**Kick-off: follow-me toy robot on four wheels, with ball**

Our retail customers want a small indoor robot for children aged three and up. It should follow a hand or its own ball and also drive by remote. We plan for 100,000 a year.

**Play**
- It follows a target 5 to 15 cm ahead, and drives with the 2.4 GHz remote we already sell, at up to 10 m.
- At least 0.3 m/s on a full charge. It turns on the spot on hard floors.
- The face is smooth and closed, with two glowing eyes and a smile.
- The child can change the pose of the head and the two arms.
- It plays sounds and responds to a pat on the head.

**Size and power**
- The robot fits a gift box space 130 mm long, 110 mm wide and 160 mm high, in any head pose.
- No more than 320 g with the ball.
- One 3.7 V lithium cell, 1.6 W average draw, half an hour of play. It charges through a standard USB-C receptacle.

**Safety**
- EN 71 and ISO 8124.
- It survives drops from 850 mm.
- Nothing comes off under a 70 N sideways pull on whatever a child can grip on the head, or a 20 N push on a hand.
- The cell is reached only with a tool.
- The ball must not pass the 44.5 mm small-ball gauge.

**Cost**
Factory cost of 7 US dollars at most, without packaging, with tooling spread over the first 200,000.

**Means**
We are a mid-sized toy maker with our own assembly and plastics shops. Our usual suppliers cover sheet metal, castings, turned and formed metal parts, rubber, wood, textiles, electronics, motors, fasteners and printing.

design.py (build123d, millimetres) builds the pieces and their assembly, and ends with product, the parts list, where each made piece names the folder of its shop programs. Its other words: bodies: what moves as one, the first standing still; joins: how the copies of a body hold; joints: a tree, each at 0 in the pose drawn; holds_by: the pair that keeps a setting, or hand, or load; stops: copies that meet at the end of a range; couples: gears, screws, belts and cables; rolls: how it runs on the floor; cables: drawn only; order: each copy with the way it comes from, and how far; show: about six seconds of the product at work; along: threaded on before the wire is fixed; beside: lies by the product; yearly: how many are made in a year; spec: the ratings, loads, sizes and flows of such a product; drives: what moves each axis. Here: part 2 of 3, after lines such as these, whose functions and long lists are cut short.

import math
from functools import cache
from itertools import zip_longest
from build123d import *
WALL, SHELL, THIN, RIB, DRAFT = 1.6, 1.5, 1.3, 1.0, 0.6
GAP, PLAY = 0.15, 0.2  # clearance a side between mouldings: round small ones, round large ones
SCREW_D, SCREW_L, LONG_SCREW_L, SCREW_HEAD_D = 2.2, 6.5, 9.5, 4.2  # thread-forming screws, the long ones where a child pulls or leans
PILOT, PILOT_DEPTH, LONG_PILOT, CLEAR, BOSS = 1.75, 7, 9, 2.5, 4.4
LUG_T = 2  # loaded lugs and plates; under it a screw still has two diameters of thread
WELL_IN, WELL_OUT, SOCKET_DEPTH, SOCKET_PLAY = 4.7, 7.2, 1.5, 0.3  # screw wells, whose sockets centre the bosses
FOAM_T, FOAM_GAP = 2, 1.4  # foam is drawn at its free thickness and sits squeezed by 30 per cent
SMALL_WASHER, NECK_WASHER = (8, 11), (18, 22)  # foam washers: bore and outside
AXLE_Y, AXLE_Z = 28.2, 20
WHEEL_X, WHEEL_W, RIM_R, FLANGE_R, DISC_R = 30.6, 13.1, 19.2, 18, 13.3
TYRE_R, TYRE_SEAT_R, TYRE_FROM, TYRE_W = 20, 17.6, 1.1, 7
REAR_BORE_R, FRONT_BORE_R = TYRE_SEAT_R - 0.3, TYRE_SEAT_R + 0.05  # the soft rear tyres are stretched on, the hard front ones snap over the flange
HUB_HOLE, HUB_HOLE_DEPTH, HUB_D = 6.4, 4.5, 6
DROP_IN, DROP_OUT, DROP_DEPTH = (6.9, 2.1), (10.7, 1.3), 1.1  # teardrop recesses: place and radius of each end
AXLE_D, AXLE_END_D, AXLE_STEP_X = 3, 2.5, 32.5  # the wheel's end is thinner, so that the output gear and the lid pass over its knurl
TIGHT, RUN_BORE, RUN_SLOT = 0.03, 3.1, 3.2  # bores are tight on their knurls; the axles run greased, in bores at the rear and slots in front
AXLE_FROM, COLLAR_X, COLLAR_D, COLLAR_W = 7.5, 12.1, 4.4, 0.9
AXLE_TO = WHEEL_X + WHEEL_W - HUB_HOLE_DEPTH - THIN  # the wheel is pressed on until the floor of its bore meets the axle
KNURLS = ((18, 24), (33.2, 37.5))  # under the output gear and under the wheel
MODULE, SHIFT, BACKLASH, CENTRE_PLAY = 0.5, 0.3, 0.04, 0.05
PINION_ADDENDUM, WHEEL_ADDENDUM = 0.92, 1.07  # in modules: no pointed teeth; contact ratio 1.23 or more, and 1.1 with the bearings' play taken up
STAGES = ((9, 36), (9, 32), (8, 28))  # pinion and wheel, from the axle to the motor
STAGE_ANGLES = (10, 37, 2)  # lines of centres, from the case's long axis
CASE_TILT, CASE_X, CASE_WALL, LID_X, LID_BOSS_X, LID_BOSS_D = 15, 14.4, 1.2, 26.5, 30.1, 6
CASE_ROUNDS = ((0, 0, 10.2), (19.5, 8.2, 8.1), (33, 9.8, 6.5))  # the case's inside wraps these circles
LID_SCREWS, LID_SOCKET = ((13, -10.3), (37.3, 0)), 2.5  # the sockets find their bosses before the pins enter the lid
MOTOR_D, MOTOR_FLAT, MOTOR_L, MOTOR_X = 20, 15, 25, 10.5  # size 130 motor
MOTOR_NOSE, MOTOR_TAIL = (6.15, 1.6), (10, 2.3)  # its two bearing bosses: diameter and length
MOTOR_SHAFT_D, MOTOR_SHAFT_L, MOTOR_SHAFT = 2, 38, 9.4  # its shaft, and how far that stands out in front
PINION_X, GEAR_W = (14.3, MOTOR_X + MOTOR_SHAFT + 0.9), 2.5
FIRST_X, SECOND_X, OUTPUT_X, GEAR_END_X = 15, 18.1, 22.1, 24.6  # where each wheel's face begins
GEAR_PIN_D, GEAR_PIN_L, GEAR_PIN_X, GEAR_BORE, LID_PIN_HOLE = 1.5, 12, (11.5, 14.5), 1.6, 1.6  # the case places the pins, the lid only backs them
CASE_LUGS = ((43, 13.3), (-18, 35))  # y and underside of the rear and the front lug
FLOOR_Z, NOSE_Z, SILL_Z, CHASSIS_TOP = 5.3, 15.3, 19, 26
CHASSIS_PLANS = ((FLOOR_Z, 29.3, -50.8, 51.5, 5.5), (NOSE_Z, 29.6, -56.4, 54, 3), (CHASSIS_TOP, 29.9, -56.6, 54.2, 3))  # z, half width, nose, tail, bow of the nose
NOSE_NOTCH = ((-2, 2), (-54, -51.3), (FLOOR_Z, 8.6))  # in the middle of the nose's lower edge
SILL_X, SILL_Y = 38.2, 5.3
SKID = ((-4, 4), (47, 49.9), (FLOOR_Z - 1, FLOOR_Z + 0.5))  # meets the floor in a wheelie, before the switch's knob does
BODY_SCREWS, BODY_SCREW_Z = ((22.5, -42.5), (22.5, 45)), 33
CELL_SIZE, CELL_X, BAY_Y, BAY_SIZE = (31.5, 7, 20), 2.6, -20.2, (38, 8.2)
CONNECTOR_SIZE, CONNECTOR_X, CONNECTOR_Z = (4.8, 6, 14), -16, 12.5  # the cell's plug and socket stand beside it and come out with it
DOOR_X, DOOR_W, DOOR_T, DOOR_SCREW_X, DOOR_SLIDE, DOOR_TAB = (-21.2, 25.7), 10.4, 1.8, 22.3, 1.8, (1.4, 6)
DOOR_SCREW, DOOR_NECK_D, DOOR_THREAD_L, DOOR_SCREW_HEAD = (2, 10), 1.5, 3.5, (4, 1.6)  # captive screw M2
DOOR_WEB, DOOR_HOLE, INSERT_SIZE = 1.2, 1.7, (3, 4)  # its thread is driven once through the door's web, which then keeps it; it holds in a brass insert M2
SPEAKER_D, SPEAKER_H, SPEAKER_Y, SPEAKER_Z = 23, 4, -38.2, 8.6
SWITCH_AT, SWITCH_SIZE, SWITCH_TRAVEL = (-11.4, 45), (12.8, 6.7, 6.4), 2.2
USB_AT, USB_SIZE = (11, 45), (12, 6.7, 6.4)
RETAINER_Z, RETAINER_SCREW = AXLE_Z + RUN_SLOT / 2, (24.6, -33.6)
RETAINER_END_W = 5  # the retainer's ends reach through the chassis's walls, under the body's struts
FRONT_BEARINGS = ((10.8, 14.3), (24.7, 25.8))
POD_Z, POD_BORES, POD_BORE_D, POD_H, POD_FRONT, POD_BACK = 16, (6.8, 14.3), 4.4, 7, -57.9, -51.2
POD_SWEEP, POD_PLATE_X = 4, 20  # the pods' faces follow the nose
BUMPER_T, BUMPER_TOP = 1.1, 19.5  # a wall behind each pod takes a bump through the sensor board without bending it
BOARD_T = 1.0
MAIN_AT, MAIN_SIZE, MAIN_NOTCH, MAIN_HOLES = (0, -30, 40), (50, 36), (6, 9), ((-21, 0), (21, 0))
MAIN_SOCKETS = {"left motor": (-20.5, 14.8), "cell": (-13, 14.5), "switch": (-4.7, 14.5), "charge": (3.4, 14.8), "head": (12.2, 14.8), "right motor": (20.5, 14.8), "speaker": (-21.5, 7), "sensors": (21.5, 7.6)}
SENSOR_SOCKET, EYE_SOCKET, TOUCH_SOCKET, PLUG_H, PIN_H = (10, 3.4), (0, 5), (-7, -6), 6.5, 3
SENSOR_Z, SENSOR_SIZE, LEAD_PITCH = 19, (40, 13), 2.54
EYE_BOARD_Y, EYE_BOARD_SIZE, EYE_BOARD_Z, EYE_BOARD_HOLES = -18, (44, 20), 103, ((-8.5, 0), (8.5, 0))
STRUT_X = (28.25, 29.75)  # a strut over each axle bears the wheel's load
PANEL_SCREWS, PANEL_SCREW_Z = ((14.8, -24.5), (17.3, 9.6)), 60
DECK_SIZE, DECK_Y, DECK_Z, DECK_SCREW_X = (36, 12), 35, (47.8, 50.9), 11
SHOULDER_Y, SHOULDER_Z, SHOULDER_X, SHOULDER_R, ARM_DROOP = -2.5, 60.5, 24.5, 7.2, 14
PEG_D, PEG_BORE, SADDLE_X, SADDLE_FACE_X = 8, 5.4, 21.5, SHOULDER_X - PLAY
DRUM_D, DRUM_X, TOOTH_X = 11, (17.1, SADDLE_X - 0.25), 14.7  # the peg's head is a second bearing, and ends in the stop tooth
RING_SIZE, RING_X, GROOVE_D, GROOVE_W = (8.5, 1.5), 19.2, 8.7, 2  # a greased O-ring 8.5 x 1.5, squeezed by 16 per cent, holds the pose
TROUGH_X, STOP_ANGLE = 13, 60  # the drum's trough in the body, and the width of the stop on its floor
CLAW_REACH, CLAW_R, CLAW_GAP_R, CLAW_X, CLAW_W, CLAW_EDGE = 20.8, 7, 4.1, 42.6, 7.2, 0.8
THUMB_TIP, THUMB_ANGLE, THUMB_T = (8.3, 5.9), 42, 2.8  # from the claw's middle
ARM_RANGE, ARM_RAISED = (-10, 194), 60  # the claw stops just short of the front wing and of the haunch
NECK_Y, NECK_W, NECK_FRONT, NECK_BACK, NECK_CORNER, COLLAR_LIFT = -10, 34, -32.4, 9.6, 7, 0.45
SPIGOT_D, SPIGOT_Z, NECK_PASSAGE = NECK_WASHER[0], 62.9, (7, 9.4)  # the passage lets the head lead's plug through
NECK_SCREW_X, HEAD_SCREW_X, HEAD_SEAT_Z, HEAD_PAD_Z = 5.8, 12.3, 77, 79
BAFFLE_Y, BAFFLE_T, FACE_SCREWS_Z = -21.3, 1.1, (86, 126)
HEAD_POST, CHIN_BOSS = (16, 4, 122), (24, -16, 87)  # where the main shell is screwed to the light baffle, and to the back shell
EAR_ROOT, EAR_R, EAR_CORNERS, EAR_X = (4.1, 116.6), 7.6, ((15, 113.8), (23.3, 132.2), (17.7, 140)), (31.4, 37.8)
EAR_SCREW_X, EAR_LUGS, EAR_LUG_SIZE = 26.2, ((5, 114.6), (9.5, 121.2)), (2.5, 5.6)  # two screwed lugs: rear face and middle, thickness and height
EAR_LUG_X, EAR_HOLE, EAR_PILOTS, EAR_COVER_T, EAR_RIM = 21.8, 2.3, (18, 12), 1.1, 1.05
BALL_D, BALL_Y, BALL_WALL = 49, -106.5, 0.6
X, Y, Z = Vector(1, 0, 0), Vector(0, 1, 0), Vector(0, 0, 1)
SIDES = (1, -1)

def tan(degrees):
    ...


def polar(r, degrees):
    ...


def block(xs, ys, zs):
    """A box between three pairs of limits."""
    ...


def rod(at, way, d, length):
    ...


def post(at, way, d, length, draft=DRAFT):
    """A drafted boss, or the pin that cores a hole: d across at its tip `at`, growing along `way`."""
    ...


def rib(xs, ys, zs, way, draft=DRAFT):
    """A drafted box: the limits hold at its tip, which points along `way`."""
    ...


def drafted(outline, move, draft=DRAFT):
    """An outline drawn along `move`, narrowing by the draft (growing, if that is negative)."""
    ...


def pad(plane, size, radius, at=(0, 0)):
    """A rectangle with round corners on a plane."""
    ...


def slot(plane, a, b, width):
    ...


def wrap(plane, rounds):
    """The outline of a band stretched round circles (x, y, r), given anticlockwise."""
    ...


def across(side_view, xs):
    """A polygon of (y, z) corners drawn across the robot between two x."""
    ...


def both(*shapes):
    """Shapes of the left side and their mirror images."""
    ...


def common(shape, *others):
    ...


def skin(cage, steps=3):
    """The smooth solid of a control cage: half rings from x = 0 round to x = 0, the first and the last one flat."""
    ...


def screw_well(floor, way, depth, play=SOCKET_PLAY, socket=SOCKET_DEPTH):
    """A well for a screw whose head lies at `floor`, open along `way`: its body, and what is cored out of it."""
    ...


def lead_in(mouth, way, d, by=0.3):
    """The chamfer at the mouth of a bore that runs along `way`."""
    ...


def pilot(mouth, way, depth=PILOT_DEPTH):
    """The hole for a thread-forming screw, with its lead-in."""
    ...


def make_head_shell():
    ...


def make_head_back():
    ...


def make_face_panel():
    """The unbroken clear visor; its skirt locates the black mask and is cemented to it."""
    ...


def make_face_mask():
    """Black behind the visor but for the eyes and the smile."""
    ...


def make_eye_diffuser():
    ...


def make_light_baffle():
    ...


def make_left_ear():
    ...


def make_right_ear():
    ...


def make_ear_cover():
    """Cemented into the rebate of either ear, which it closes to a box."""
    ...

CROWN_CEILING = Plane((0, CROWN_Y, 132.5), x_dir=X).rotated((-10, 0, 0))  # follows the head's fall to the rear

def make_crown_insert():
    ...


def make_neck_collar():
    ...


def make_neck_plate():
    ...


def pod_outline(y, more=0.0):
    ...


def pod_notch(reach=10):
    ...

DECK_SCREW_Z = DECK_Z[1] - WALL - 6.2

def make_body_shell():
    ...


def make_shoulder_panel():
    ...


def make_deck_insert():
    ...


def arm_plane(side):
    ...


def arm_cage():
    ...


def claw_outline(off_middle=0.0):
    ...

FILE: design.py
@cache
def make_left_arm():
    limb, r = skin(arm_cage()), CLAW_W / 2 + 0.1
    thumb = Plane(Vector(THUMB_TIP) + Vector(0, CLAW_REACH, CLAW_X) + polar(THUMB_T / 2 - 0.2 - r, THUMB_ANGLE + 15), x_dir=polar(1, THUMB_ANGLE + 15), z_dir=polar(1, THUMB_ANGLE - 75))
    with BuildPart() as claw:
        loft([claw_outline(k * CLAW_W / 2) for k in (-1, 0, 1)], ruled=True)
        fillet([edge for side in claw.faces().filter_by(Axis.Z) for edge in side.edges()], CLAW_EDGE)
        with BuildSketch(thumb):  # the thumb's end is round as seen from above
            Rectangle(6, 10, align=(Align.MIN, Align.CENTER))
            Circle(r, mode=Mode.SUBTRACT)
        extrude(amount=3.5, both=True, mode=Mode.SUBTRACT)
    with BuildPart() as coring:
        add([post((0, 0, 42), -Z, PEG_BORE - 0.5, 42 - TOOTH_X), drafted(slot(Plane.XY.offset(44), (0, 8.5), (0, 11), 4.4), -Z * 19, -1)])
        add(limb.translate(-Z * 2.6).fuse(block((-5, 5), (-3.2, 15), (10, 31)), block((-3, 3), (4, 15), (30, 38))), mode=Mode.INTERSECT)
    down = 180 - ARM_DROOP
    tooth_from, tooth_to = down + STOP_ANGLE / 2 + ARM_RANGE[1] - 360, down - STOP_ANGLE / 2 + ARM_RANGE[0]
    with BuildPart() as peg:  # neck, grooved drum and stop tooth
        add(rod((0, 0, DRUM_X[0]), Z, DRUM_D, DRUM_X[1] - DRUM_X[0]))
        chamfer(peg.edges().filter_by(GeomType.CIRCLE), 0.3)
        add(rod((0, 0, RING_X - GROOVE_W / 2), Z, DRUM_D + 1, GROOVE_W).cut(rod((0, 0, 0), Z, GROOVE_D, SADDLE_X)), mode=Mode.SUBTRACT)
        add(rod((0, 0, DRUM_X[1]), Z, PEG_D, SHOULDER_X + 3 - DRUM_X[1]))
        add(Solid.make_cylinder(DRUM_D / 2 - 0.35, DRUM_X[0] - TOOTH_X, Plane((0, 0, TOOTH_X), x_dir=polar(1, tooth_from), z_dir=Z), tooth_to - tooth_from))
    with BuildPart() as arm:
        add(limb)
        add(block((-10, 10), (-10, 20), (0, SHOULDER_X)), mode=Mode.SUBTRACT)
        add([claw.part, peg.part])
        add(coring.part, mode=Mode.SUBTRACT)
    return arm.part


@cache
def make_right_arm():
    with BuildPart() as arm:
        add(mirror(make_left_arm(), Plane.YZ, mode=Mode.PRIVATE))
    return arm.part


# ================================================================ wheels
@cache
def make_wheel():
    face, seat_to, inside = WHEEL_W - 0.6, TYRE_FROM + TYRE_W, TYRE_SEAT_R - 1.2
    hub, step, floor = WHEEL_W - HUB_HOLE_DEPTH, AXLE_STEP_X - WHEEL_X + 0.3, AXLE_TO - WHEEL_X
    mouth, bore = AXLE_D / 2 + TIGHT, (AXLE_END_D - TIGHT) / 2
    spoke = rib((2.3, inside + 0.4), (-RIB / 2, RIB / 2), (5, face - 1), -Z).cut(rod((0, 0, hub - 0.5), Z, HUB_HOLE + 1, 6))
    with BuildPart() as wheel:
        with BuildSketch(Plane.XZ):
            with BuildLine():
                rim = Polyline((mouth + 0.3, 0), (HUB_D / 2 - 0.15, 0), (HUB_D / 2, hub - 1.3), (HUB_HOLE / 2 + 1.3, hub - 1.3), (HUB_HOLE / 2 + 1.4, face - 1.9), (DISC_R, face - 1.9), (DISC_R + 0.6, face - 1.2), (inside - 0.9, face - 1.4),
                               (inside - 0.15, face - 2.6), (inside, 0), (FLANGE_R - 0.5, 0), (FLANGE_R, 0.5), (FLANGE_R, TYRE_FROM), (TYRE_SEAT_R, TYRE_FROM), (TYRE_SEAT_R, seat_to), (RIM_R, seat_to), (RIM_R - 0.05, seat_to + 1.2))
                shoulder = TangentArc(rim @ 1, (RIM_R - 3.4, face + 0.4), tangent=(-0.03, 1))
                Polyline(shoulder @ 1, (DISC_R + 0.9, face + 0.4), (DISC_R + 0.3, face - 0.3), (HUB_HOLE / 2 + 0.3, WHEEL_W), (HUB_HOLE / 2, WHEEL_W - 0.3), (HUB_HOLE / 2 - 0.1, hub),
                         (0, hub), (0, floor), (bore, floor), (bore, step + 0.4), (mouth, step), (mouth, 0.3), rim @ 0)
            make_face()
        revolve(axis=Axis.Z)
        for turn in (0, 120, 240):
            drop = wrap(Plane.XY.offset(face - DROP_DEPTH + 0.1), [(DROP_IN[0], 0, DROP_IN[1]), (DROP_OUT[0], 0, DROP_OUT[1])])
            extrude(drop.rotate(Axis.Z, turn), 3, Z, taper=-3, mode=Mode.SUBTRACT)
            add(spoke.rotate(Axis.Z, turn + 60))
    return wheel.part


def tyre_ring(bore_r):
    side = (TYRE_W - PLAY) / 2
    with BuildPart() as tyre:
        with BuildSketch(Plane.XZ) as section:
            Polygon((bore_r, -side), (TYRE_R, -side), (TYRE_R, side), (bore_r + 2 * side * tan(DRAFT), side), align=None)
            fillet(section.vertices().group_by(Axis.X)[-1], 0.6)
        revolve(axis=Axis.Z)
    return tyre.part


@cache
def make_rear_tyre():
    """Soft, to grip."""
    return tyre_ring(REAR_BORE_R)


@cache
def make_front_tyre():
    """Hard and slippery: it slides sideways when the rear wheels steer."""
    return tyre_ring(FRONT_BORE_R)


def axle_profile():
    """Radius and length of a half axle, along the robot's x."""
    r, end, c, collar = AXLE_D / 2, AXLE_END_D / 2, 0.3, COLLAR_X + COLLAR_W
    return [(0, AXLE_FROM), (r - c, AXLE_FROM), (r, AXLE_FROM + c), (r, COLLAR_X), (COLLAR_D / 2 - 0.2, COLLAR_X), (COLLAR_D / 2, COLLAR_X + 0.2), (COLLAR_D / 2, collar - 0.2),
            (COLLAR_D / 2 - 0.2, collar), (r, collar), (r, AXLE_STEP_X), (end, AXLE_STEP_X + 0.5), (end, AXLE_TO - c), (end - c, AXLE_TO), (0, AXLE_TO)]


@cache
def make_half_axle():
    with BuildPart() as axle:
        with BuildSketch(Plane.XZ):
            Polygon(*axle_profile(), align=None)
        revolve(axis=Axis.Z)
    return axle.part


# ================================================================ gearbox
# Each train is drawn in its own plane: x along the case, y toward its motor, z outward from the robot's middle.
# The right train is the left one turned half round the case's long axis, so the motors lie side by side and all pieces are shared.
def train_plane(side, origin=(0, AXLE_Y, AXLE_Z)):
    tilt = math.radians(CASE_TILT)
    return Plane(origin, x_dir=(0, -math.cos(tilt), math.sin(tilt)), z_dir=(side, 0, 0))


def train():
    """Centre and tooth phase of the output gear, the second gear, the first gear and the pinion."""
    shafts = [(Vector(), 0.0)]
    for (pinion, wheel), angle in zip(STAGES, STAGE_ANGLES):
        centre, phase = shafts[-1]
        shafts.append((centre + polar(MODULE * (pinion + wheel) / 2 + CENTRE_PLAY, angle), (angle + 180 - (180 - (angle - phase) * wheel) / pinion) % 360))
    return shafts


def teeth(count, z, shift):
    """The outline of an involute spur gear, 20 degrees, with a tooth on +x."""
    pitch, pressure = MODULE * count / 2, math.radians(20)
    base, root, tip = pitch * math.cos(pressure), pitch - MODULE * (1.25 - shift), pitch + MODULE * ((PINION_ADDENDUM if shift > 0 else WHEEL_ADDENDUM) + shift)
    involute = lambda a: math.tan(a) - a
    half = lambda r: math.degrees((MODULE * (math.pi / 2 + 2 * shift * math.tan(pressure)) - BACKLASH) / (2 * pitch) + involute(pressure) - involute(math.acos(min(base / r, 1))))
    start, edges = max(base, root), []
    radii = [start + (tip - start) * f for f in (0, 0.15, 0.45, 1)]
    for k in range(count):
        a = 360 * k / count
        for s in SIDES:
            edges.append(Edge.make_spline([polar(r, a + s * half(r)) for r in radii]))
            if root < base:
                edges.append(Edge.make_line(polar(root, a + s * half(base)), polar(base, a + s * half(base))))
        edges += [Edge.make_line(polar(tip, a - half(tip)), polar(tip, a + half(tip))), Edge.make_line(polar(root, a + half(start)), polar(root, a + 360 / count - half(start)))]
    return Face(Wire(edges)).translate(Z * z)


def gear_bore(d, z0, z1):
    return rod((0, 0, z0), Z, d, z1 - z0).fuse(Solid.make_cone(d / 2 + 0.2, d / 2, 0.3, Plane.XY.offset(z0)))


@cache
def make_motor_pinion():
    with BuildPart() as gear:
        extrude(teeth(STAGES[2][0], PINION_X[0], SHIFT), PINION_X[1] - PINION_X[0], Z)
        add(gear_bore(MOTOR_SHAFT_D - TIGHT, PINION_X[0], MOTOR_X + MOTOR_SHAFT), mode=Mode.SUBTRACT)  # blind: it is pressed on to the shaft's end
    return gear.part


def compound_gear(wheel, pinion, z0, z1):
    with BuildPart() as gear:
        extrude(teeth(wheel, z0, -SHIFT), GEAR_W, Z)
        extrude(teeth(pinion, z0 + GEAR_W, SHIFT), z1 - z0 - GEAR_W, Z)
        add(gear_bore(GEAR_BORE, z0, z1), mode=Mode.SUBTRACT)
    return gear.part


FIRST_END_X = OUTPUT_X - 0.4


@cache
def make_first_gear():
    return compound_gear(STAGES[2][1], STAGES[1][0], FIRST_X, FIRST_END_X)


@cache
def make_second_gear():
    return compound_gear(STAGES[1][1], STAGES[0][0], SECOND_X, GEAR_END_X)


@cache
def make_output_gear():
    z0 = COLLAR_X + COLLAR_W
    with BuildPart() as gear:
        extrude(teeth(STAGES[0][1], OUTPUT_X, -SHIFT), GEAR_W, Z)
        add(post((0, 0, z0), Z, AXLE_D + 2, GEAR_END_X - z0))  # the hub is pressed on up to the axle's collar
        add([gear_bore(AXLE_D - TIGHT, z0, GEAR_END_X), post((0, 0, KNURLS[0][0] - 1), -Z, AXLE_D + 0.15, KNURLS[0][0] - 1 - z0)], mode=Mode.SUBTRACT)
    return gear.part


def case_outline(z, more=0.0):
    axle, gear, motor = CASE_ROUNDS
    return wrap(Plane.XY.offset(z), [(x, y, r + more) for x, y, r in (axle, (gear[0], -gear[1], gear[2]), (motor[0], -motor[1], motor[2]), motor, gear)])


def motor_outline(centre, z, more=0.0):
    with BuildSketch(Plane((centre.X, centre.Y, z))) as sketch:
        Circle(MOTOR_D / 2 + more)
        Rectangle(2 * MOTOR_D, MOTOR_FLAT + 2 * more, mode=Mode.INTERSECT)
    return sketch.sketch.face()


def lug_holes(reach=3.5):
    return [rod((0, y - AXLE_Y, z - AXLE_Z - 0.5), Z, CLEAR, reach) for y, z in CASE_LUGS]


@cache
def make_gear_case():
    """A web with a motor cradle and the inner bearings of one train on each side; its origin is the middle of the rear axle."""
    _, (second, _), (first, _), (motor, _) = train()
    web, cradle = CASE_WALL / 2, MOTOR_X + MOTOR_NOSE[1]
    with BuildPart() as half:
        extrude(case_outline(0, CASE_WALL + 0.2), CASE_X, Z, taper=0.8)
        extrude(case_outline(web, -0.2), CASE_X, Z, taper=-0.8, mode=Mode.SUBTRACT)
        add(drafted(motor_outline(motor, cradle, 1.1), -Z * cradle, -DRAFT))
        add([post((0, 0, COLLAR_X - PLAY), -Z, AXLE_D + 2.6, COLLAR_X - PLAY), post(second + Z * (SECOND_X - 0.2), -Z, 3.6, SECOND_X - 0.2), post(first + Z * (FIRST_X - 0.2), -Z, 3.6, FIRST_X - 0.2)])
        add([post((x, y, CASE_X + LID_SOCKET), -Z, BOSS, CASE_X + LID_SOCKET) for x, y in LID_SCREWS])
    with BuildPart() as hollows:
        # Pocket for a size 130 motor: 20.2 x 15.2 at its face, with a nose seat of 6.25, through which its pinion passes
        add([drafted(motor_outline(motor, MOTOR_X, PLAY / 2), -Z * (MOTOR_X + CASE_X + 2), -DRAFT), rod(motor + Z * MOTOR_X, Z, MOTOR_NOSE[0] + 0.1, 2), lead_in(motor + Z * MOTOR_X, Z, MOTOR_NOSE[0] + 0.1)])
        add([post((0, 0, web), Z, AXLE_D, COLLAR_X, 0.5), lead_in((0, 0, COLLAR_X - PLAY), -Z, RUN_SLOT)])
        for centre, floor, face in zip((first, second), GEAR_PIN_X, (FIRST_X, SECOND_X)):  # the pins are pressed home in blind seats
            add([rod(centre + Z * floor, Z, GEAR_PIN_D - TIGHT / 2, 5), lead_in(centre + Z * (face - 0.2), -Z, GEAR_PIN_D - TIGHT / 2)])
        add([pilot((x, y, CASE_X + LID_SOCKET), -Z, 12) for x, y in LID_SCREWS])
    planes = [train_plane(s, (0, 0, 0)) for s in SIDES]
    (rear_y, rear_z), (front_y, front_z) = ((y - AXLE_Y, z - AXLE_Z) for y, z in CASE_LUGS)
    with BuildPart() as lugs:  # the rear one also holds the switch and the charge socket down
        add([*both(rib((0, CASE_X - 0.4), (7, rear_y + 0.3), (rear_z + 0.1, rear_z + LUG_T - 0.15), X, 0.5)), block((-3.2, 3.2), (7, rear_y + 3.2), (rear_z, rear_z + LUG_T))])
        add(both(rib((0, 4.6), (front_y - 3.1, front_y + 12), (front_z + 0.04, front_z + LUG_T - 0.04), X, 0.5)))
        add(rod((0, front_y, front_z), Z, BOSS, LUG_T))
        add(across([(front_y + 2.7, front_z + 1), (front_y + 2.7, front_z - 3), (front_y + 7, front_z - 10), (front_y + 12, front_z + 1)], (-WALL / 2, WALL / 2)))  # gusset
        add(planes[0] * Solid.extrude(case_outline(-20, 0.7), Z * 40), mode=Mode.SUBTRACT)
    with BuildPart() as case:
        add([*(plane * half.part for plane in planes), lugs.part])
        add([*(plane * hollows.part for plane in planes), *lug_holes()], mode=Mode.SUBTRACT)
    return case.part


def lid_notch(reach=7):
    """The other motor's leads leave here; it flares, to gather them as the lid goes on."""
    return rib((38.3, 38.3 + reach), (-10.3, -7.9), (CASE_X - 1, LID_X - CASE_WALL - 1), Z, 8)


@cache
def make_gear_lid():
    _, (second, _), (first, _), (motor, _) = train()
    ceiling, other = LID_X - CASE_WALL, Vector(motor.X, -motor.Y)
    wells = [screw_well((x, y, CASE_X + LID_SOCKET + WALL), Z, LID_X - CASE_X - LID_SOCKET - WALL, PLAY / 2, LID_SOCKET - 0.3) for x, y in LID_SCREWS]
    end_cap, faces = MOTOR_L - MOTOR_X + PLAY, (FIRST_END_X + 0.2, GEAR_END_X + 0.2)
    with BuildPart() as lid:
        extrude(case_outline(CASE_X, CASE_WALL), LID_X - CASE_X, Z, taper=DRAFT)
        extrude(case_outline(CASE_X), ceiling - CASE_X, Z, taper=DRAFT, mode=Mode.SUBTRACT)
        add([post((0, 0, LID_BOSS_X), -Z, LID_BOSS_D - 0.05, LID_BOSS_X - faces[1]), rod(second + Z * faces[1], Z, 3.8, 3), post(first + Z * faces[0], Z, 3.6, ceiling - faces[0] + 0.5)])
        # A sleeve keeps the other motor in its pocket and centres its rear boss, 10; the shaft's end turns free in it
        add(post(other + Z * end_cap, Z, MOTOR_TAIL[0] + 2.2, ceiling - end_cap + 0.5))
        add([post(other + Z * ceiling, -Z, MOTOR_TAIL[0] - 0.1, ceiling - end_cap), lead_in(other + Z * end_cap, Z, MOTOR_TAIL[0] + 0.1, 0.35)], mode=Mode.SUBTRACT)
        x, y = LID_SCREWS[0]
        web = rib((x - 2, x + 2), (y - 6, y), (CASE_X + 0.5, LID_X), -Z)  # ties the first well to the wall
        add([common(body, Solid.extrude(case_outline(CASE_X, CASE_WALL / 2), Z * (LID_X - CASE_X - 0.5))) for body in (web, *(body for body, _ in wells))])
        add([hole for _, holes in wells for hole in holes], mode=Mode.SUBTRACT)
        add([rod((0, 0, 20), Z, RUN_BORE, 12), lead_in((0, 0, faces[1]), Z, RUN_BORE)], mode=Mode.SUBTRACT)
        for centre, x, face in zip((first, second), GEAR_PIN_X, faces):
            add([rod(centre + Z * (x + GEAR_PIN_L + 0.3), -Z, LID_PIN_HOLE, 6), lead_in(centre + Z * face, Z, LID_PIN_HOLE, 0.4)], mode=Mode.SUBTRACT)
        add(lid_notch(), mode=Mode.SUBTRACT)
    return lid.part


# ================================================================ chassis
def chassis_outline(plan, less=0.0, z=None):
    height, half, nose, tail, bow = plan
    half, nose, tail = half - less, nose + less * 1.15, tail - less
    with BuildSketch(Plane.XY.offset(height if z is None else z)) as sketch:
        with BuildLine():
            ThreePointArc((-half, nose + bow), (0, nose), (half, nose + bow))
            Polyline((half, nose + bow), (half, tail), (-half, tail), (-half, nose + bow))
        make_face()
        fillet(sketch.vertices(), 4 - less)
    return sketch.sketch.face().outer_wire()


def tub(less=0.0):
    """The chassis's outside, or the face that lies `less` under it."""
    low, middle, high = CHASSIS_PLANS
    rise = less / (middle[0] - low[0])
    low = tuple(a + (b - a) * rise for a, b in zip(low, middle))
    return Solid.make_loft([chassis_outline(low, less), chassis_outline(middle, less), chassis_outline(high, less, CHASSIS_TOP + 2 * bool(less))], ruled=True)


def chassis_rim(lower=0.0):
    """The chassis's upper edge from the side: under the shell at nose and tail, raised behind the wheels."""
    return [(y, z - lower) for y, z in ((-90, NOSE_Z - PLAY), (-50.2, NOSE_Z - PLAY), (-47.5, CHASSIS_TOP), (47, CHASSIS_TOP), (49.5, SILL_Z - PLAY), (90, SILL_Z - PLAY))]


def bay_outline(z, more=0.0):
    return pad(Plane.XY.offset(z), (BAY_SIZE[0] + 2 * more, BAY_SIZE[1] + 2 * more), 0.6 + more, (0, BAY_Y))


def door_outline(z, more=0.0, longer=0.0):
    return pad(Plane.XY.offset(z), (DOOR_X[1] - DOOR_X[0] + 2 * more + longer, DOOR_W + 2 * more), 1.5 + more, (sum(DOOR_X) / 2 + longer / 2, BAY_Y))


def door_pocket(z, more=0.0):
    """Room for the door's screw recess to slide in."""
    return slot(Plane.XY.offset(z), (DOOR_SCREW_X, BAY_Y), (DOOR_SCREW_X + DOOR_SLIDE, BAY_Y), WELL_OUT + 2 * more)


FLOOR_TOP = FLOOR_Z + WALL
DOOR_SEAT_Z, DOOR_HEAD_Z = FLOOR_Z + DOOR_T, FLOOR_Z + 1.9
DOOR_CUP_Z = DOOR_HEAD_Z + DOOR_WEB + DOOR_THREAD_L + 0.3  # the screw's thread draws back into the door's cup
INSERT_TOP = DOOR_CUP_Z + THIN + INSERT_SIZE[1]
BAY_TOP = DOOR_SEAT_Z + CELL_SIZE[2] + FOAM_GAP
CELL_LEAD_AT, CELL_LEAD_WINDOW = (-14, BAY_Y), (5.4, 6.6)  # lets the lead's plug through
BOARD_PROPS = ((6.5, BAY_Y), (18.6, BAY_Y + 2.5))


def grille():
    """Sound holes under the speaker."""
    return [Vector(0, SPEAKER_Y) + polar(r, 360 * k / n) for r, n in ((0, 1), (4, 6), (8, 12)) for k in range(n)]


@cache
def make_chassis():
    wells = [screw_well((s * x, y, BODY_SCREW_Z - WALL), -Z, BODY_SCREW_Z - WALL - FLOOR_Z - 1) for x, y in BODY_SCREWS for s in SIDES]
    inner_x = CHASSIS_PLANS[2][1] - WALL
    with BuildPart() as sill:  # closes the wheel wells between the wheels
        add(rib((inner_x + 0.5, SILL_X), (-SILL_Y, SILL_Y), (SILL_Z + 0.2, CHASSIS_TOP), -Z))
        add(rib((inner_x + WALL, SILL_X - THIN), (THIN - SILL_Y, SILL_Y - THIN), (SILL_Z + 0.2 + THIN, CHASSIS_TOP + 1), -Z), mode=Mode.SUBTRACT)
    with BuildPart() as fittings:  # all that stands on the floor
        # cell bay and the seat of its door
        extrude(bay_outline(BAY_TOP + THIN, THIN), BAY_TOP + THIN - FLOOR_Z - 0.5, -Z, taper=-DRAFT)
        extrude(door_outline(FLOOR_Z + 0.5, THIN, DOOR_SLIDE), DOOR_SEAT_Z + THIN - FLOOR_Z - 0.5, Z)
        extrude(door_pocket(FLOOR_TOP, THIN), DOOR_CUP_Z + THIN - FLOOR_TOP, Z, taper=DRAFT)
        add(post((DOOR_SCREW_X, BAY_Y, INSERT_TOP), -Z, 2 * INSERT_SIZE[0], INSERT_SIZE[1] + 0.5))
        add(both(*(post((x, y, MAIN_AT[2]), -Z, 2.3, MAIN_AT[2] - BAY_TOP - 0.5) for x, y in BOARD_PROPS)))  # props under the main board's sockets
        # speaker seat
        add(rod((0, SPEAKER_Y, FLOOR_Z + 0.5), Z, SPEAKER_D + 2.5, SPEAKER_Z + 1.8 - FLOOR_Z - 0.5))
        add(block((-3.2, 3.2), (-54, SPEAKER_Y), (FLOOR_Z + 0.5, NOSE_NOTCH[2][1] + THIN)))  # behind the nose's notch
        # front bearings, and bosses for the retainer and the gear case
        for xs, ys in zip(FRONT_BEARINGS, ((-AXLE_Y - 4.4, -AXLE_Y + 3.6), (RETAINER_SCREW[1], -AXLE_Y + 2.6))):
            add(both(rib(xs, ys, (FLOOR_Z + 0.5, RETAINER_Z), Z)))
        add(both(post((*RETAINER_SCREW, RETAINER_Z), -Z, BOSS, RETAINER_Z - FLOOR_Z - 0.5)))
        add([post((0, CASE_LUGS[0][0], CASE_LUGS[0][1]), -Z, BOSS, CASE_LUGS[0][1] - FLOOR_Z - 0.5), post((0, CASE_LUGS[1][0], CASE_LUGS[1][1]), -Z, BOSS, CASE_LUGS[1][1] - BAY_TOP - 0.5)])
        # pockets for the switch and the charge socket
        for at, (w, d, _) in ((SWITCH_AT, SWITCH_SIZE), (USB_AT, USB_SIZE)):
            extrude(pad(Plane.XY.offset(FLOOR_Z + 0.5), (w + 2.7, d + 2.7), 0.8, at), 4, Z, taper=DRAFT)
        # slots for the pods' plate and the sensor board
        add(both(rib((POD_PLATE_X - 1.4, POD_PLATE_X + 1.3), (POD_BACK - 2.5, POD_BACK + BOARD_T + 1.3), (FLOOR_Z + 0.5, POD_Z + 2), Z)))
        add([*both(bumper_wall()), *(body for body, _ in wells)])
        add(tub(WALL / 2).fuse(block((-27, 27), (-47, 50), (20, 40))), mode=Mode.INTERSECT)
    with BuildPart() as chassis:
        add(tub())
        fillet(chassis.faces().sort_by(Axis.Z)[0].edges(), 1.5)
        add([tub(WALL), across([*chassis_rim(), (90, 40), (-90, 40)], (-40, 40))], mode=Mode.SUBTRACT)
        add([fittings.part, *both(sill.part), rib(*SKID, -Z, 10)])
        add([hole for _, holes in wells for hole in holes], mode=Mode.SUBTRACT)
        extrude(bay_outline(BAY_TOP), BAY_TOP - FLOOR_Z, -Z, taper=-DRAFT, mode=Mode.SUBTRACT)
        extrude(door_outline(FLOOR_Z, PLAY, DOOR_SLIDE), DOOR_SEAT_Z - FLOOR_Z, Z, mode=Mode.SUBTRACT)
        extrude(door_pocket(FLOOR_Z), DOOR_CUP_Z - FLOOR_Z, Z, taper=DRAFT, mode=Mode.SUBTRACT)
        add([door_tab_window(), rib(*NOSE_NOTCH, Z, 1)], mode=Mode.SUBTRACT)
        insert = Vector(DOOR_SCREW_X, BAY_Y, INSERT_TOP)  # it goes in from above, onto a shoulder that the screw draws it against
        add([rod(insert, -Z, INSERT_SIZE[0] - 0.08, INSERT_SIZE[1]), lead_in(insert, -Z, INSERT_SIZE[0] - 0.08, 0.25), rod(insert, -Z, DOOR_SCREW[0] + 0.3, INSERT_TOP - DOOR_CUP_Z)], mode=Mode.SUBTRACT)
        extrude(pad(Plane.XY.offset(BAY_TOP - 1), CELL_LEAD_WINDOW, 0.6, CELL_LEAD_AT), 1 + THIN, Z, mode=Mode.SUBTRACT)
        add([rod((0, SPEAKER_Y, SPEAKER_Z), Z, SPEAKER_D + 2 * GAP, 20), rod((0, SPEAKER_Y, FLOOR_TOP), Z, SPEAKER_D - 2.4, 3), *(rod(p, Z, 1.8, 8) for p in grille())], mode=Mode.SUBTRACT)
        add(both(*wall_slots(32), axle_slot(-AXLE_Y, RUN_SLOT, (0, 28)), axle_slot(-AXLE_Y, COLLAR_D + 0.3, (COLLAR_X - GAP, COLLAR_X + COLLAR_W + GAP))), mode=Mode.SUBTRACT)
        add(both(pod_notch(), pilot((*RETAINER_SCREW, RETAINER_Z), -Z, RETAINER_Z - FLOOR_TOP)), mode=Mode.SUBTRACT)
        add([pilot((0, y, z), -Z, 5.6) for y, z in CASE_LUGS], mode=Mode.SUBTRACT)
        for (x, y), (w, d, _) in ((SWITCH_AT, SWITCH_SIZE), (USB_AT, USB_SIZE)):
            add(block((x - w / 2 - GAP, x + w / 2 + GAP), (y - d / 2 - GAP, y + d / 2 + GAP), (FLOOR_TOP, 14)), mode=Mode.SUBTRACT)
        extrude(pad(Plane.XY, (3.4 + SWITCH_TRAVEL, 3.4), 0.3, SWITCH_AT), 8, Z, mode=Mode.SUBTRACT)
        extrude(pad(Plane.XY, (9.3, 3.6), 1.6, USB_AT), 8, Z, mode=Mode.SUBTRACT)  # round the shell of a USB-C receptacle, 8.94 x 3.26
        add(block((-POD_PLATE_X - GAP, POD_PLATE_X + GAP), (POD_BACK - 1.2 - GAP, POD_BACK + BOARD_T + GAP), (POD_Z - POD_H / 2, 30)), mode=Mode.SUBTRACT)
    return chassis.part


def axle_slot(y, d, xs):
    return rod((xs[0], y, AXLE_Z), X, d, xs[1] - xs[0]).fuse(block(xs, (y - d / 2, y + d / 2), (AXLE_Z, 30))).clean()


def wall_slots(to):
    """In the left wall: for the front axle, the retainer's end over it, and the boss round the rear axle; the wide ones flare as a lead-in."""
    xs, r = (27.3, to), (LID_BOSS_D + PLAY) / 2
    rear = wrap(Plane.YZ.offset(xs[0]), [(AXLE_Y, AXLE_Z, r), (AXLE_Y, AXLE_Z + 10, r + 10 * tan(3))])
    return [axle_slot(-AXLE_Y, RUN_SLOT, xs), rib(xs, [-AXLE_Y + s * (RETAINER_END_W / 2 + PLAY) for s in SIDES], (RETAINER_Z - 0.1, 30), -Z, 3), Solid.extrude(rear, X * (to - xs[0]))]


def bumper_wall():
    """From the sensor board behind the middle of the left pod, past the speaker, to the front axle's bearing block."""
    (x0, y0), (x1, y1), t = (sum(POD_BORES) / 2, POD_BACK + BOARD_T), (FRONT_BEARINGS[0][1] - BUMPER_T / 2, -AXLE_Y - 4), BUMPER_T / 2
    plan = Face(Wire.make_polygon([(x, y, BUMPER_TOP) for x, y in ((x0 - t, y0), (x0 + t, y0), (x1 + t, y1), (x1 - t, y1))]))
    return drafted(plan, -Z * (BUMPER_TOP - FLOOR_Z - 0.5), -0.5)

def door_tab_window():
    """The door's tab passes up through this and hooks over the floor."""
    ys = [BAY_Y + s * (DOOR_TAB[1] / 2 + PLAY) for s in SIDES]
    return block((DOOR_X[0] - 2.2, -BAY_SIZE[0] / 2), ys, (FLOOR_TOP, FLOOR_TOP + DOOR_TAB[0] + 2 * PLAY)).fuse(block((DOOR_X[0] - PLAY, -BAY_SIZE[0] / 2), ys, (FLOOR_Z, FLOOR_TOP)))


@cache
def make_cell_door():
    (t, w), hook_z = DOOR_TAB, FLOOR_TOP + PLAY
    ys = (BAY_Y - w / 2, BAY_Y + w / 2)
    with BuildPart() as door:
        extrude(door_outline(FLOOR_Z), DOOR_SEAT_Z - FLOOR_Z, Z)
        add(post((DOOR_SCREW_X, BAY_Y, DOOR_CUP_Z), -Z, WELL_OUT - 0.5, DOOR_CUP_Z - FLOOR_Z - 0.5))
        add([block((DOOR_X[0], DOOR_X[0] + t), ys, (FLOOR_Z + 0.5, hook_z + t)), block((DOOR_X[0] - 1.5, DOOR_X[0] + t), ys, (hook_z, hook_z + t))])
        head = Vector(DOOR_SCREW_X, BAY_Y, DOOR_HEAD_Z)
        add([rod(head, -Z, DOOR_SCREW_HEAD[0] + 0.4, 3), rod(head, Z, DOOR_HOLE, DOOR_WEB), post(head + Z * DOOR_WEB, Z, 3.4, DOOR_THREAD_L + 1)], mode=Mode.SUBTRACT)
    return door.part


@cache
def make_axle_retainer():
    """Closes the front bearings, holds the speaker down and carries the main board."""
    top, board_z, foot = RETAINER_Z + LUG_T, MAIN_AT[2], SPEAKER_Z + SPEAKER_H + FOAM_GAP
    posts = [Vector(x, MAIN_AT[1] + y, board_z) for x, y in MAIN_HOLES]
    with BuildPart() as retainer:
        extrude(pad(Plane.XY.offset(RETAINER_Z), (55.6, 11.4), 1.5, (0, -AXLE_Y - 3.2)), LUG_T, Z)
        extrude(pad(Plane.XY.offset(RETAINER_Z), (2 * STRUT_X[1], RETAINER_END_W), 0.3, (0, -AXLE_Y)), LUG_T, Z)
        extrude(pad(Plane.XY.offset(RETAINER_Z), (12, 18), 5.5, (0, SPEAKER_Y + 1)), LUG_T, Z)
        add([post((0, SPEAKER_Y, foot), Z, SMALL_WASHER[1] - 0.2, RETAINER_Z - foot), *(post(p, -Z, BOSS, board_z - top) for p in posts)])
        add(post((0, SPEAKER_Y - 6.2, board_z), -Z, 2.4, board_z - top))  # props the board's front edge
        add([post((0, SPEAKER_Y, foot), Z, SMALL_WASHER[0], 10), *(pilot(p, -Z) for p in posts), *(post(p - Z * 8.5, -Z, 2.2, 11) for p in posts)], mode=Mode.SUBTRACT)
        add(both(rod((*RETAINER_SCREW, RETAINER_Z), Z, CLEAR, LUG_T)), mode=Mode.SUBTRACT)
        add(both(block((COLLAR_X - 0.25, COLLAR_X + COLLAR_W + 0.25), (-AXLE_Y - 1.8, -AXLE_Y + 1.8), (RETAINER_Z, top))), mode=Mode.SUBTRACT)  # the axles' collars
        add(both(block((KNURLS[0][0] - 0.7, KNURLS[0][1] + 0.7), (-AXLE_Y - 1.4, -AXLE_Y + 1.4), (RETAINER_Z, RETAINER_Z + 0.4))), mode=Mode.SUBTRACT)  # clear of their idle knurls
    return retainer.part


@cache
def make_sensor_pods():
    with BuildPart() as pod:
        extrude(pod_outline(POD_BACK), POD_BACK - POD_FRONT + 1, -Y, taper=DRAFT)
        split(bisect_by=Plane((POD_BORES[0] - POD_H / 2, POD_FRONT, 0), z_dir=polar(1, 90 + POD_SWEEP)))
        fillet(pod.faces().sort_by(Axis.Y)[0].edges(), 0.5)
    with BuildPart() as pods:
        add([*both(pod.part), block((-POD_PLATE_X, POD_PLATE_X), (POD_BACK - 1.2, POD_BACK), (POD_Z - POD_H / 2, POD_Z + POD_H / 2 + 1))])
        for x in POD_BORES:  # seats of 3.1 for 3 mm infrared parts
            add(both(post((x, POD_BACK - 2.6, POD_Z), -Y, POD_BORE_D - 0.1, 6, 1), rod((x, POD_BACK, POD_Z), -Y, 3.1, 3), rod((x, POD_BACK, POD_Z), -Y, 4, 1.1)), mode=Mode.SUBTRACT)
    return pods.part


@cache
def make_ball():
    with BuildPart() as ball:
        Sphere(BALL_D / 2)
        Sphere(BALL_D / 2 - BALL_WALL, mode=Mode.SUBTRACT)
        add(rod((0, 0, 0), Z, 2, BALL_D), mode=Mode.SUBTRACT)  # blow hole
    return ball.part


# ================================================================ boards and pad
def bare_board(size, holes, corner=1.5, notch=None, lead_holes=()):
    with BuildPart() as board:
        with BuildSketch() as outline:
            Rectangle(*size)
            if notch:
                with Locations(*((s * (size[0] - notch[0]) / 2, (notch[1] - size[1]) / 2) for s in SIDES)):
                    Rectangle(*notch, mode=Mode.SUBTRACT)
            fillet(outline.vertices(), corner)
            for at, d in (*((h, CLEAR) for h in holes), *((h, LEAD_HOLE) for h in lead_holes)):
                with Locations(at):
                    Circle(d / 2, mode=Mode.SUBTRACT)
        extrude(amount=BOARD_T)
    return board.part


LEAD_HOLE = 0.9


@cache
def make_main_board():
    return bare_board(MAIN_SIZE, MAIN_HOLES, notch=MAIN_NOTCH)


@cache
def make_sensor_board():
    return bare_board(SENSOR_SIZE, (), 0.5, lead_holes=[(s * x + k * LEAD_PITCH / 2, POD_Z - SENSOR_Z) for x in POD_BORES for s in SIDES for k in SIDES])


@cache
def make_eye_board():
    return bare_board(EYE_BOARD_SIZE, EYE_BOARD_HOLES)


FOAM_SIZE = (22, 6, FOAM_T)


@cache
def make_foam_pad():
    with BuildPart() as foam:
        extrude(pad(Plane.XY, FOAM_SIZE[:2], 1), FOAM_SIZE[2])
    return foam.part


@cache
def make_screw(length):
    r, head = SCREW_D / 2, SCREW_HEAD_D / 2
    with BuildPart() as screw:
        with BuildSketch(Plane.XZ):
            Polygon((0, -length), (0.2, -length), (r, 1.76 - length), (r, 0), (head, 0), (head, 1.05), (1.4, 1.83), (0, 1.83), align=None)
        revolve(axis=Axis.Z)
        extrude(cross_recess(1), 1, Z, mode=Mode.SUBTRACT)
    return screw.part


def cross_recess(z):
    with BuildSketch(Plane.XY.offset(z)) as cross:
        Rectangle(2.2, 0.5)
        Rectangle(0.5, 2.2)
    return cross.sketch


@cache
def make_door_screw():
    (d, length), (head, high), neck = DOOR_SCREW, DOOR_SCREW_HEAD, DOOR_NECK_D / 2
    thread = DOOR_THREAD_L - length
    with BuildPart() as screw:
        with BuildSketch(Plane.XZ):
            Polygon((0, -length), (neck, -length), (d / 2, 0.25 - length), (d / 2, thread), (neck, thread), (neck, 0), (head / 2, 0), (head / 2, 0.7), (1.2, high), (0, high), align=None)
        revolve(axis=Axis.Z)
        extrude(cross_recess(0.7), 1, Z, mode=Mode.SUBTRACT)
    return screw.part


@cache
def make_door_insert():
    with BuildPart() as insert:
        add(rod((0, 0, 0), -Z, *INSERT_SIZE))
        add(rod((0, 0, 0), -Z, DOOR_SCREW[0], INSERT_SIZE[1]), mode=Mode.SUBTRACT)
    return insert.part


@cache
def make_shoulder_ring():
    bore, cord = RING_SIZE
    with BuildPart() as ring:
        Torus((bore + cord) / 2, cord / 2)
    return ring.part


MOTOR_TAG_X, SWITCH_PITCH, USB_TAG_X = 7.5, 4.7, 2.5
SPEAKER_TAG_X, SPEAKER_TAG_Z, SPEAKER_TAG_PITCH = -7.8, 3.2, 6


@cache
def make_motor():
    with BuildPart() as motor:
        extrude(motor_outline(Vector(), 0), MOTOR_L, -Z)
        add([rod((0, 0, 0), Z, *MOTOR_NOSE), rod((0, 0, -MOTOR_L), -Z, *MOTOR_TAIL)])
        add([block((s * MOTOR_TAG_X - 0.15, s * MOTOR_TAG_X + 0.15), (-0.8, 0.8), (-MOTOR_L - 2, -MOTOR_L)) for s in SIDES])
        add(rod((0, 0, MOTOR_SHAFT), -Z, MOTOR_SHAFT_D + 0.04, MOTOR_SHAFT_L), mode=Mode.SUBTRACT)
    return motor.part


@cache
def make_motor_rotor():
    with BuildPart() as rotor:
        add(rod((0, 0, MOTOR_SHAFT), -Z, MOTOR_SHAFT_D, MOTOR_SHAFT_L))
        chamfer(rotor.faces().sort_by(Axis.Z)[-1].edges(), 0.2)
    return rotor.part


@cache
def make_gear_pin():
    with BuildPart() as pin:
        add(rod((0, 0, 0), Z, GEAR_PIN_D, GEAR_PIN_L))
        chamfer(pin.edges().filter_by(GeomType.CIRCLE), 0.15)
    return pin.part


@cache
def make_foam_washer(bore, outside):
    with BuildPart() as washer:
        with BuildSketch():
            Circle(outside / 2)
            Circle(bore / 2, mode=Mode.SUBTRACT)
        extrude(amount=FOAM_T)
    return washer.part


@cache
def make_cell():
    with BuildPart() as cell:
        Box(*CELL_SIZE, align=(Align.CENTER, Align.CENTER, Align.MIN))
        fillet(cell.edges().filter_by(Axis.X), 1.5)
    return cell.part


@cache
def make_cell_connector():
    with BuildPart() as connector:
        Box(*CONNECTOR_SIZE, align=(Align.CENTER, Align.CENTER, Align.MIN))
        chamfer(connector.edges().filter_by(Axis.Z), 0.3)
    return connector.part


@cache
def make_speaker():
    r = SPEAKER_D / 2
    with BuildPart() as speaker:
        with BuildSketch(Plane.XZ):
            Polygon((0, 0.8), (r - 2, 0.8), (r - 1.4, 0), (r, 0), (r, 1.8), (r - 2, 2), (5.5, 2.6), (5.5, SPEAKER_H), (0, SPEAKER_H), align=None)
        revolve(axis=Axis.Z)
        add([rod((SPEAKER_TAG_X, s * SPEAKER_TAG_PITCH / 2, SPEAKER_TAG_Z), -Z, 1.8, 1.5) for s in SIDES])
    return speaker.part


@cache
def make_power_switch():
    with BuildPart() as switch:
        Box(*SWITCH_SIZE, align=(Align.CENTER, Align.CENTER, Align.MIN))
        with Locations(*((k * SWITCH_PITCH, 0, SWITCH_SIZE[2]) for k in (-1, 0, 1))):
            Box(1.2, 0.6, 3.5, align=(Align.CENTER, Align.CENTER, Align.MIN))
        add(block((-1.5 - SWITCH_TRAVEL / 2, 1.5 + SWITCH_TRAVEL / 2), (-1.55, 1.55), (0, 1)), mode=Mode.SUBTRACT)
        add(block((-3.6 - SWITCH_TRAVEL / 2, 3.6 + SWITCH_TRAVEL / 2), (-2.05, 2.05), (0.5, 3.05)), mode=Mode.SUBTRACT)
    return switch.part


@cache
def make_switch_knob():
    with BuildPart() as knob:
        add([block((-1.5, 1.5), (-1.5, 1.5), (-3, 1)), block((-3.5, 3.5), (-2, 2), (0.55, 3))])
    return knob.part


@cache
def make_charge_socket():
    with BuildPart() as socket:  # USB-C receptacle: shell 8.94 x 3.26, mouth 8.34 x 2.56, 6.2 deep
        Box(*USB_SIZE, align=(Align.CENTER, Align.CENTER, Align.MIN))
        extrude(pad(Plane.XY, (8.94, 3.26), 1.5), WALL, -Z)
        with Locations(*((s * USB_TAG_X, 0, USB_SIZE[2]) for s in SIDES)):
            Box(1.2, 0.6, 3.5, align=(Align.CENTER, Align.CENTER, Align.MIN))
        extrude(pad(Plane.XY.offset(-WALL), (8.34, 2.56), 1.2), 6.2, Z, mode=Mode.SUBTRACT)
        add(block((-3.35, 3.35), (-0.35, 0.35), (0.2, 5)))
    return socket.part


@cache
def make_infrared_part():
    with BuildPart() as part:
        add(rod((0, 0, 0), Z, 3, 5.2))
        fillet(part.faces().sort_by(Axis.Z)[-1].edges(), 1.4)
        add([rod((0, 0, 0), Z, 3.8, 1), *(rod((s * LEAD_PITCH / 2, 0, 0), -Z, 0.6, BOARD_T + 1) for s in SIDES)])
    return part.part


@cache
def make_touch_foil():
    with BuildPart() as foil:
        add(rod((0, 0, 0), -Z, 10, 0.2))
    return foil.part


# ================================================================ places
def screw_at(head, way):
    """A screw whose head bears at `head` and whose shank points along `way`."""
    return Location(Plane(head, z_dir=-way))


def wheel_at(side, y):
    return Location(Plane((side * WHEEL_X, y, AXLE_Z), x_dir=-Z, z_dir=side * X))


def facing_front(y, z):
    """A board that stands upright with its parts toward the nose and its part side at y."""
    return Plane((0, y + BOARD_T, z), x_dir=X, z_dir=-Y)


TRAIN = train()
TRAINS = [train_plane(s) for s in SIDES]
WHEELS = [(s, y) for y in (AXLE_Y, -AXLE_Y) for s in SIDES]  # left rear, right rear, left front, right front
MAIN_PLANE, SENSOR_PLANE, EYE_PLANE = Plane(MAIN_AT), facing_front(POD_BACK, SENSOR_Z), facing_front(EYE_BOARD_Y, EYE_BOARD_Z)


def on_shaft(k):
    """Where shaft k of both trains lies, turned to its tooth phase."""
    centre, phase = TRAIN[k]
    return [Location(plane) * Location(centre, (0, 0, phase)) for plane in TRAINS]


MOTORS = [Location(plane) * Pos(TRAIN[3][0] + Z * MOTOR_X) for plane in TRAINS]
SCREWS = {
    "Lid screw": [screw_at(plane.from_local_coords((x, y, CASE_X + LID_SOCKET + WALL)), -plane.z_dir) for plane in TRAINS for x, y in LID_SCREWS],
    "Case screw": [screw_at((0, y, z + LUG_T), -Z) for y, z in CASE_LUGS],
    "Retainer screw": [screw_at((s * RETAINER_SCREW[0], RETAINER_SCREW[1], RETAINER_Z + LUG_T), -Z) for s in SIDES],
    "Board screw": [screw_at(MAIN_PLANE.from_local_coords((x, y, BOARD_T)), -Z) for x, y in MAIN_HOLES],
    "Body screw": [screw_at((s * x, y, BODY_SCREW_Z - WALL), Z) for x, y in BODY_SCREWS for s in SIDES],
    "Panel screw": [screw_at((s * x, y, PANEL_SCREW_Z - WALL), Z) for x, y in PANEL_SCREWS for s in SIDES],
    "Deck screw": [screw_at((s * DECK_SCREW_X, DECK_Y, DECK_SCREW_Z - WALL), Z) for s in SIDES],
    "Neck screw": [screw_at((s * NECK_SCREW_X, NECK_Y, SPIGOT_Z - LUG_T), Z) for s in SIDES],
    "Collar screw": [screw_at((s * HEAD_SCREW_X, NECK_Y, HEAD_PAD_Z), -Z) for s in SIDES],
    "Head screw": [screw_at((s * HEAD_POST[0], HEAD_POST[1] + WALL, HEAD_POST[2]), -Y) for s in SIDES],
    "Chin screw": [screw_at((s * CHIN_BOSS[0], CHIN_BOSS[1] + WALL, CHIN_BOSS[2]), -Y) for s in SIDES],
    "Ear screw": [screw_at((s * EAR_SCREW_X, y - EAR_LUG_SIZE[0], z), Y) for s in SIDES for y, z in EAR_LUGS],
    "Face screw": [screw_at((0, BAFFLE_Y + BAFFLE_T, z), -Y) for z in FACE_SCREWS_Z],
    "Eye board screw": [screw_at(EYE_PLANE.from_local_coords((x, y, 0)), -Y) for x, y in EYE_BOARD_HOLES],
}

if __name__ == "__main__":
    screw, long_screw = make_screw(SCREW_L), make_screw(LONG_SCREW_L)
    assembly = Compound(children=[
        Location() * make_chassis(),  # Chassis-1
        Location() * make_body_shell(),  # Body shell-1
        Location() * make_shoulder_panel(),  # Shoulder panel-1
        Location() * make_deck_insert(),  # Deck insert-1
        Location() * make_sensor_pods(),  # Sensor pods-1
        Location() * make_axle_retainer(),  # Axle retainer-1
        Location() * make_cell_door(),  # Cell door-1
        Location(arm_plane(1)) * make_left_arm(),  # Left arm-1
        Location(arm_plane(-1)) * make_right_arm(),  # Right arm-1
        *[Location(arm_plane(s)) * Pos(0, 0, RING_X) * make_shoulder_ring() for s in SIDES],  # Shoulder ring
        Location() * make_neck_collar(),  # Neck collar-1
        Location() * make_neck_plate(),  # Neck plate-1
        Pos(0, NECK_Y, SPIGOT_Z) * make_foam_washer(*NECK_WASHER),  # Neck washer-1
        Location() * make_head_shell(),  # Head shell-1
        Location() * make_head_back(),  # Head back shell-1
        Location() * make_face_panel(),  # Face panel-1
        Location() * make_face_mask(),  # Face mask-1
        Location() * make_eye_diffuser(),  # Eye diffuser-1
        Location() * make_light_baffle(),  # Light baffle-1
        Location() * make_left_ear(),  # Left ear-1
        Location() * make_right_ear(),  # Right ear-1
        *[Pos(x, 0, 0) * make_ear_cover() for x in (EAR_X[0] + 0.05, -EAR_X[0] - EAR_COVER_T)],  # Ear cover
        Location() * make_crown_insert(),  # Crown insert-1
        Location(CROWN_CEILING) * make_touch_foil(),  # Touch foil-1
        *[wheel_at(s, y) * make_wheel() for s, y in WHEELS],  # Wheel
        *[wheel_at(s, AXLE_Y) * Pos(0, 0, TYRE_FROM + TYRE_W / 2) * make_rear_tyre() for s in SIDES],  # Rear tyre
        *[wheel_at(s, -AXLE_Y) * Pos(0, 0, TYRE_FROM + TYRE_W / 2) * make_front_tyre() for s in SIDES],  # Front tyre
        *[wheel_at(s, y) * Pos(0, 0, -WHEEL_X) * make_half_axle() for s, y in WHEELS],  # Half axle
        Pos(0, AXLE_Y, AXLE_Z) * make_gear_case(),  # Gear case-1
        *[Location(plane) * make_gear_lid() for plane in TRAINS],  # Gear case lid
        *[place * make_output_gear() for place in on_shaft(0)],  # Output gear
        *[place * make_second_gear() for place in on_shaft(1)],  # Second gear
        *[place * make_first_gear() for place in on_shaft(2)],  # First gear
        *[place * make_motor_pinion() for place in on_shaft(3)],  # Motor pinion
        *[place * Pos(0, 0, x) * make_gear_pin() for k, x in zip((2, 1), GEAR_PIN_X) for place in on_shaft(k)],  # Gear pin
        *[place * make_motor() for place in MOTORS],  # Motor
        *[place * make_motor_rotor() for place in MOTORS],  # Motor rotor
        Location(MAIN_PLANE) * make_main_board(),  # Main board-1
        Location(SENSOR_PLANE) * make_sensor_board(),  # Sensor board-1
        Location(EYE_PLANE) * make_eye_board(),  # Eye board-1
        *[Location(SENSOR_PLANE) * Pos(s * POD_BORES[1], POD_Z - SENSOR_Z, BOARD_T) * make_infrared_part() for s in SIDES],  # Infrared emitter
        *[Location(SENSOR_PLANE) * Pos(s * POD_BORES[0], POD_Z - SENSOR_Z, BOARD_T) * make_infrared_part() for s in SIDES],  # Infrared receiver
        Pos(CELL_X, BAY_Y, DOOR_SEAT_Z) * make_cell(),  # Cell-1
        Pos(CONNECTOR_X, BAY_Y, CONNECTOR_Z) * make_cell_connector(),  # Cell connector-1
        Pos(CELL_X, BAY_Y, BAY_TOP - FOAM_T) * make_foam_pad(),  # Foam pad-1
        Pos(0, SPEAKER_Y, SPEAKER_Z) * make_speaker(),  # Speaker-1
        Pos(0, SPEAKER_Y, SPEAKER_Z + SPEAKER_H) * make_foam_washer(*SMALL_WASHER),  # Speaker washer-1
        Pos(*SWITCH_AT, FLOOR_TOP) * make_power_switch(),  # Power switch-1
        Pos(SWITCH_AT[0] - SWITCH_TRAVEL / 2, SWITCH_AT[1], FLOOR_TOP) * make_switch_knob(),  # Switch knob-1
        Pos(*USB_AT, FLOOR_TOP) * make_charge_socket(),  # Charge socket-1
        *[place * screw for place in SCREWS["Lid screw"]],  # Lid screw
        *[place * screw for place in SCREWS["Case screw"]],  # Case screw
        *[place * long_screw for place in SCREWS["Retainer screw"]],  # Retainer screw
        *[place * screw for place in SCREWS["Board screw"]],  # Board screw
        *[place * screw for place in SCREWS["Body screw"]],  # Body screw
        screw_at((DOOR_SCREW_X, BAY_Y, DOOR_HEAD_Z), Z) * make_door_screw(),  # Door screw-1
        Pos(DOOR_SCREW_X, BAY_Y, INSERT_TOP) * make_door_insert(),  # Door insert-1
        *[place * screw for place in SCREWS["Panel screw"]],  # Panel screw
        *[place * screw for place in SCREWS["Deck screw"]],  # Deck screw
        *[place * screw for place in SCREWS["Neck screw"]],  # Neck screw
        *[place * screw for place in SCREWS["Collar screw"]],  # Collar screw
        *[place * screw for place in SCREWS["Head screw"]],  # Head screw
        *[place * long_screw for place in SCREWS["Chin screw"]],  # Chin screw
        *[place * long_screw for place in SCREWS["Ear screw"]],  # Ear screw
        *[place * screw for place in SCREWS["Face screw"]],  # Face screw
        *[place * screw for place in SCREWS["Eye board screw"]],  # Eye board screw
        Pos(0, BALL_Y, BALL_D / 2) * Rot(-60, 0, 40) * make_ball(),  # Ball-1
    ])


# ================================================================ product
def copies(name, *numbers):
    return [f"{name}-{k}" for k in numbers or range(1, len(SCREWS[name]) + 1)]


def put(names, way=None, travel=20):
    step = {"put": [names] if isinstance(names, str) else names}
    return {**step, "from": tuple(way), "travel": travel} if way else step


def group(name, *steps):
    return {"group": name, "steps": list(steps)}


def moulded(name, finish, material="ABS"):
    return name, {"folder": name.lower().replace(" ", "_"), "material": material, "finish": finish}


def loom(colours, *stations, d=0.9):
    """Wires side by side. A station is a place, the step from one wire to the next there, and its body if that isn't the frame."""
    wires, colours = [], colours.split()
    for k, colour in enumerate(colours):
        places = [Vector(place) + step * (k - (len(colours) - 1) / 2) for place, step, *_ in stations]
        ways = [(after - before).normalized() for before, after in zip([places[0], *places], [*places[1:], places[-1]])]
        through = [[(*station, "frame")[2], [round(v, 2) for v in p], [round(v, 3) for v in w]] for station, p, w in zip(stations, places, ways)]
        wires.append({"d": d, "finish": f"{colour} plastic", "through": through})
    return wires


def run(step, *places, body="frame"):
    return [(place, step, body) for place in places]


def into(socket, step=X * 1.25):
    """The last two stations, down into a socket of the main board; the step leads from pin 1 to pin 2."""
    return run(step, *(MAIN_PLANE.from_local_coords((*MAIN_SOCKETS[socket], BOARD_T + z)) for z in (PLUG_H + 2, PIN_H)))


def motor_tags(k):
    """From a motor's tags to the notch in the far lid; the rear lead goes round that lid's sleeve."""
    rear = ((-MOTOR_TAG_X, 0, 2), (-7.3, 1, 4), (-5, 5, 5.5), (0, 7, 6.5), (5, 5, 7.5), (9.9, 1.1, 8.3))
    front = ((MOTOR_TAG_X, 0, 2), (MOTOR_TAG_X, 0, 3.2), (MOTOR_TAG_X, -0.2, 4.5), (7.7, -0.3, 5.8), (8.3, -0.1, 7.2), (9.9, 0.1, 8.3))
    pairs = [[(MOTORS[k] * Pos(x, y, -MOTOR_L - z)).position for x, y, z in pair] for pair in zip(rear, front)]
    return [((a + b) / 2, b - a) for a, b in pairs]


YELLOW, BLACK, WHITE, TEAL = "#f5dc1e plastic", "#232226 plastic", "#ecebe4 plastic", "#10989e plastic"
MOTOR = "brushed DC motor, size 130, 3.7 V, 9000 rpm under load, 1.2 mNm at stall, with knurled shaft, suppression capacitor and plug"
SWITCH = "slide switch SS12D10, 2 A, with detent and plug"
RATIO = math.prod(wheel / pinion for pinion, wheel in STAGES)
NAMES = ("left", "right")
SHAFTS = ("rear wheel", "second gear", "first gear", "motor")
GEARS = ("Output gear", "Second gear", "First gear", "Motor pinion")
TYRES = [f"{end} tyre-{k}" for end in ("Rear", "Front") for k in (1, 2)]
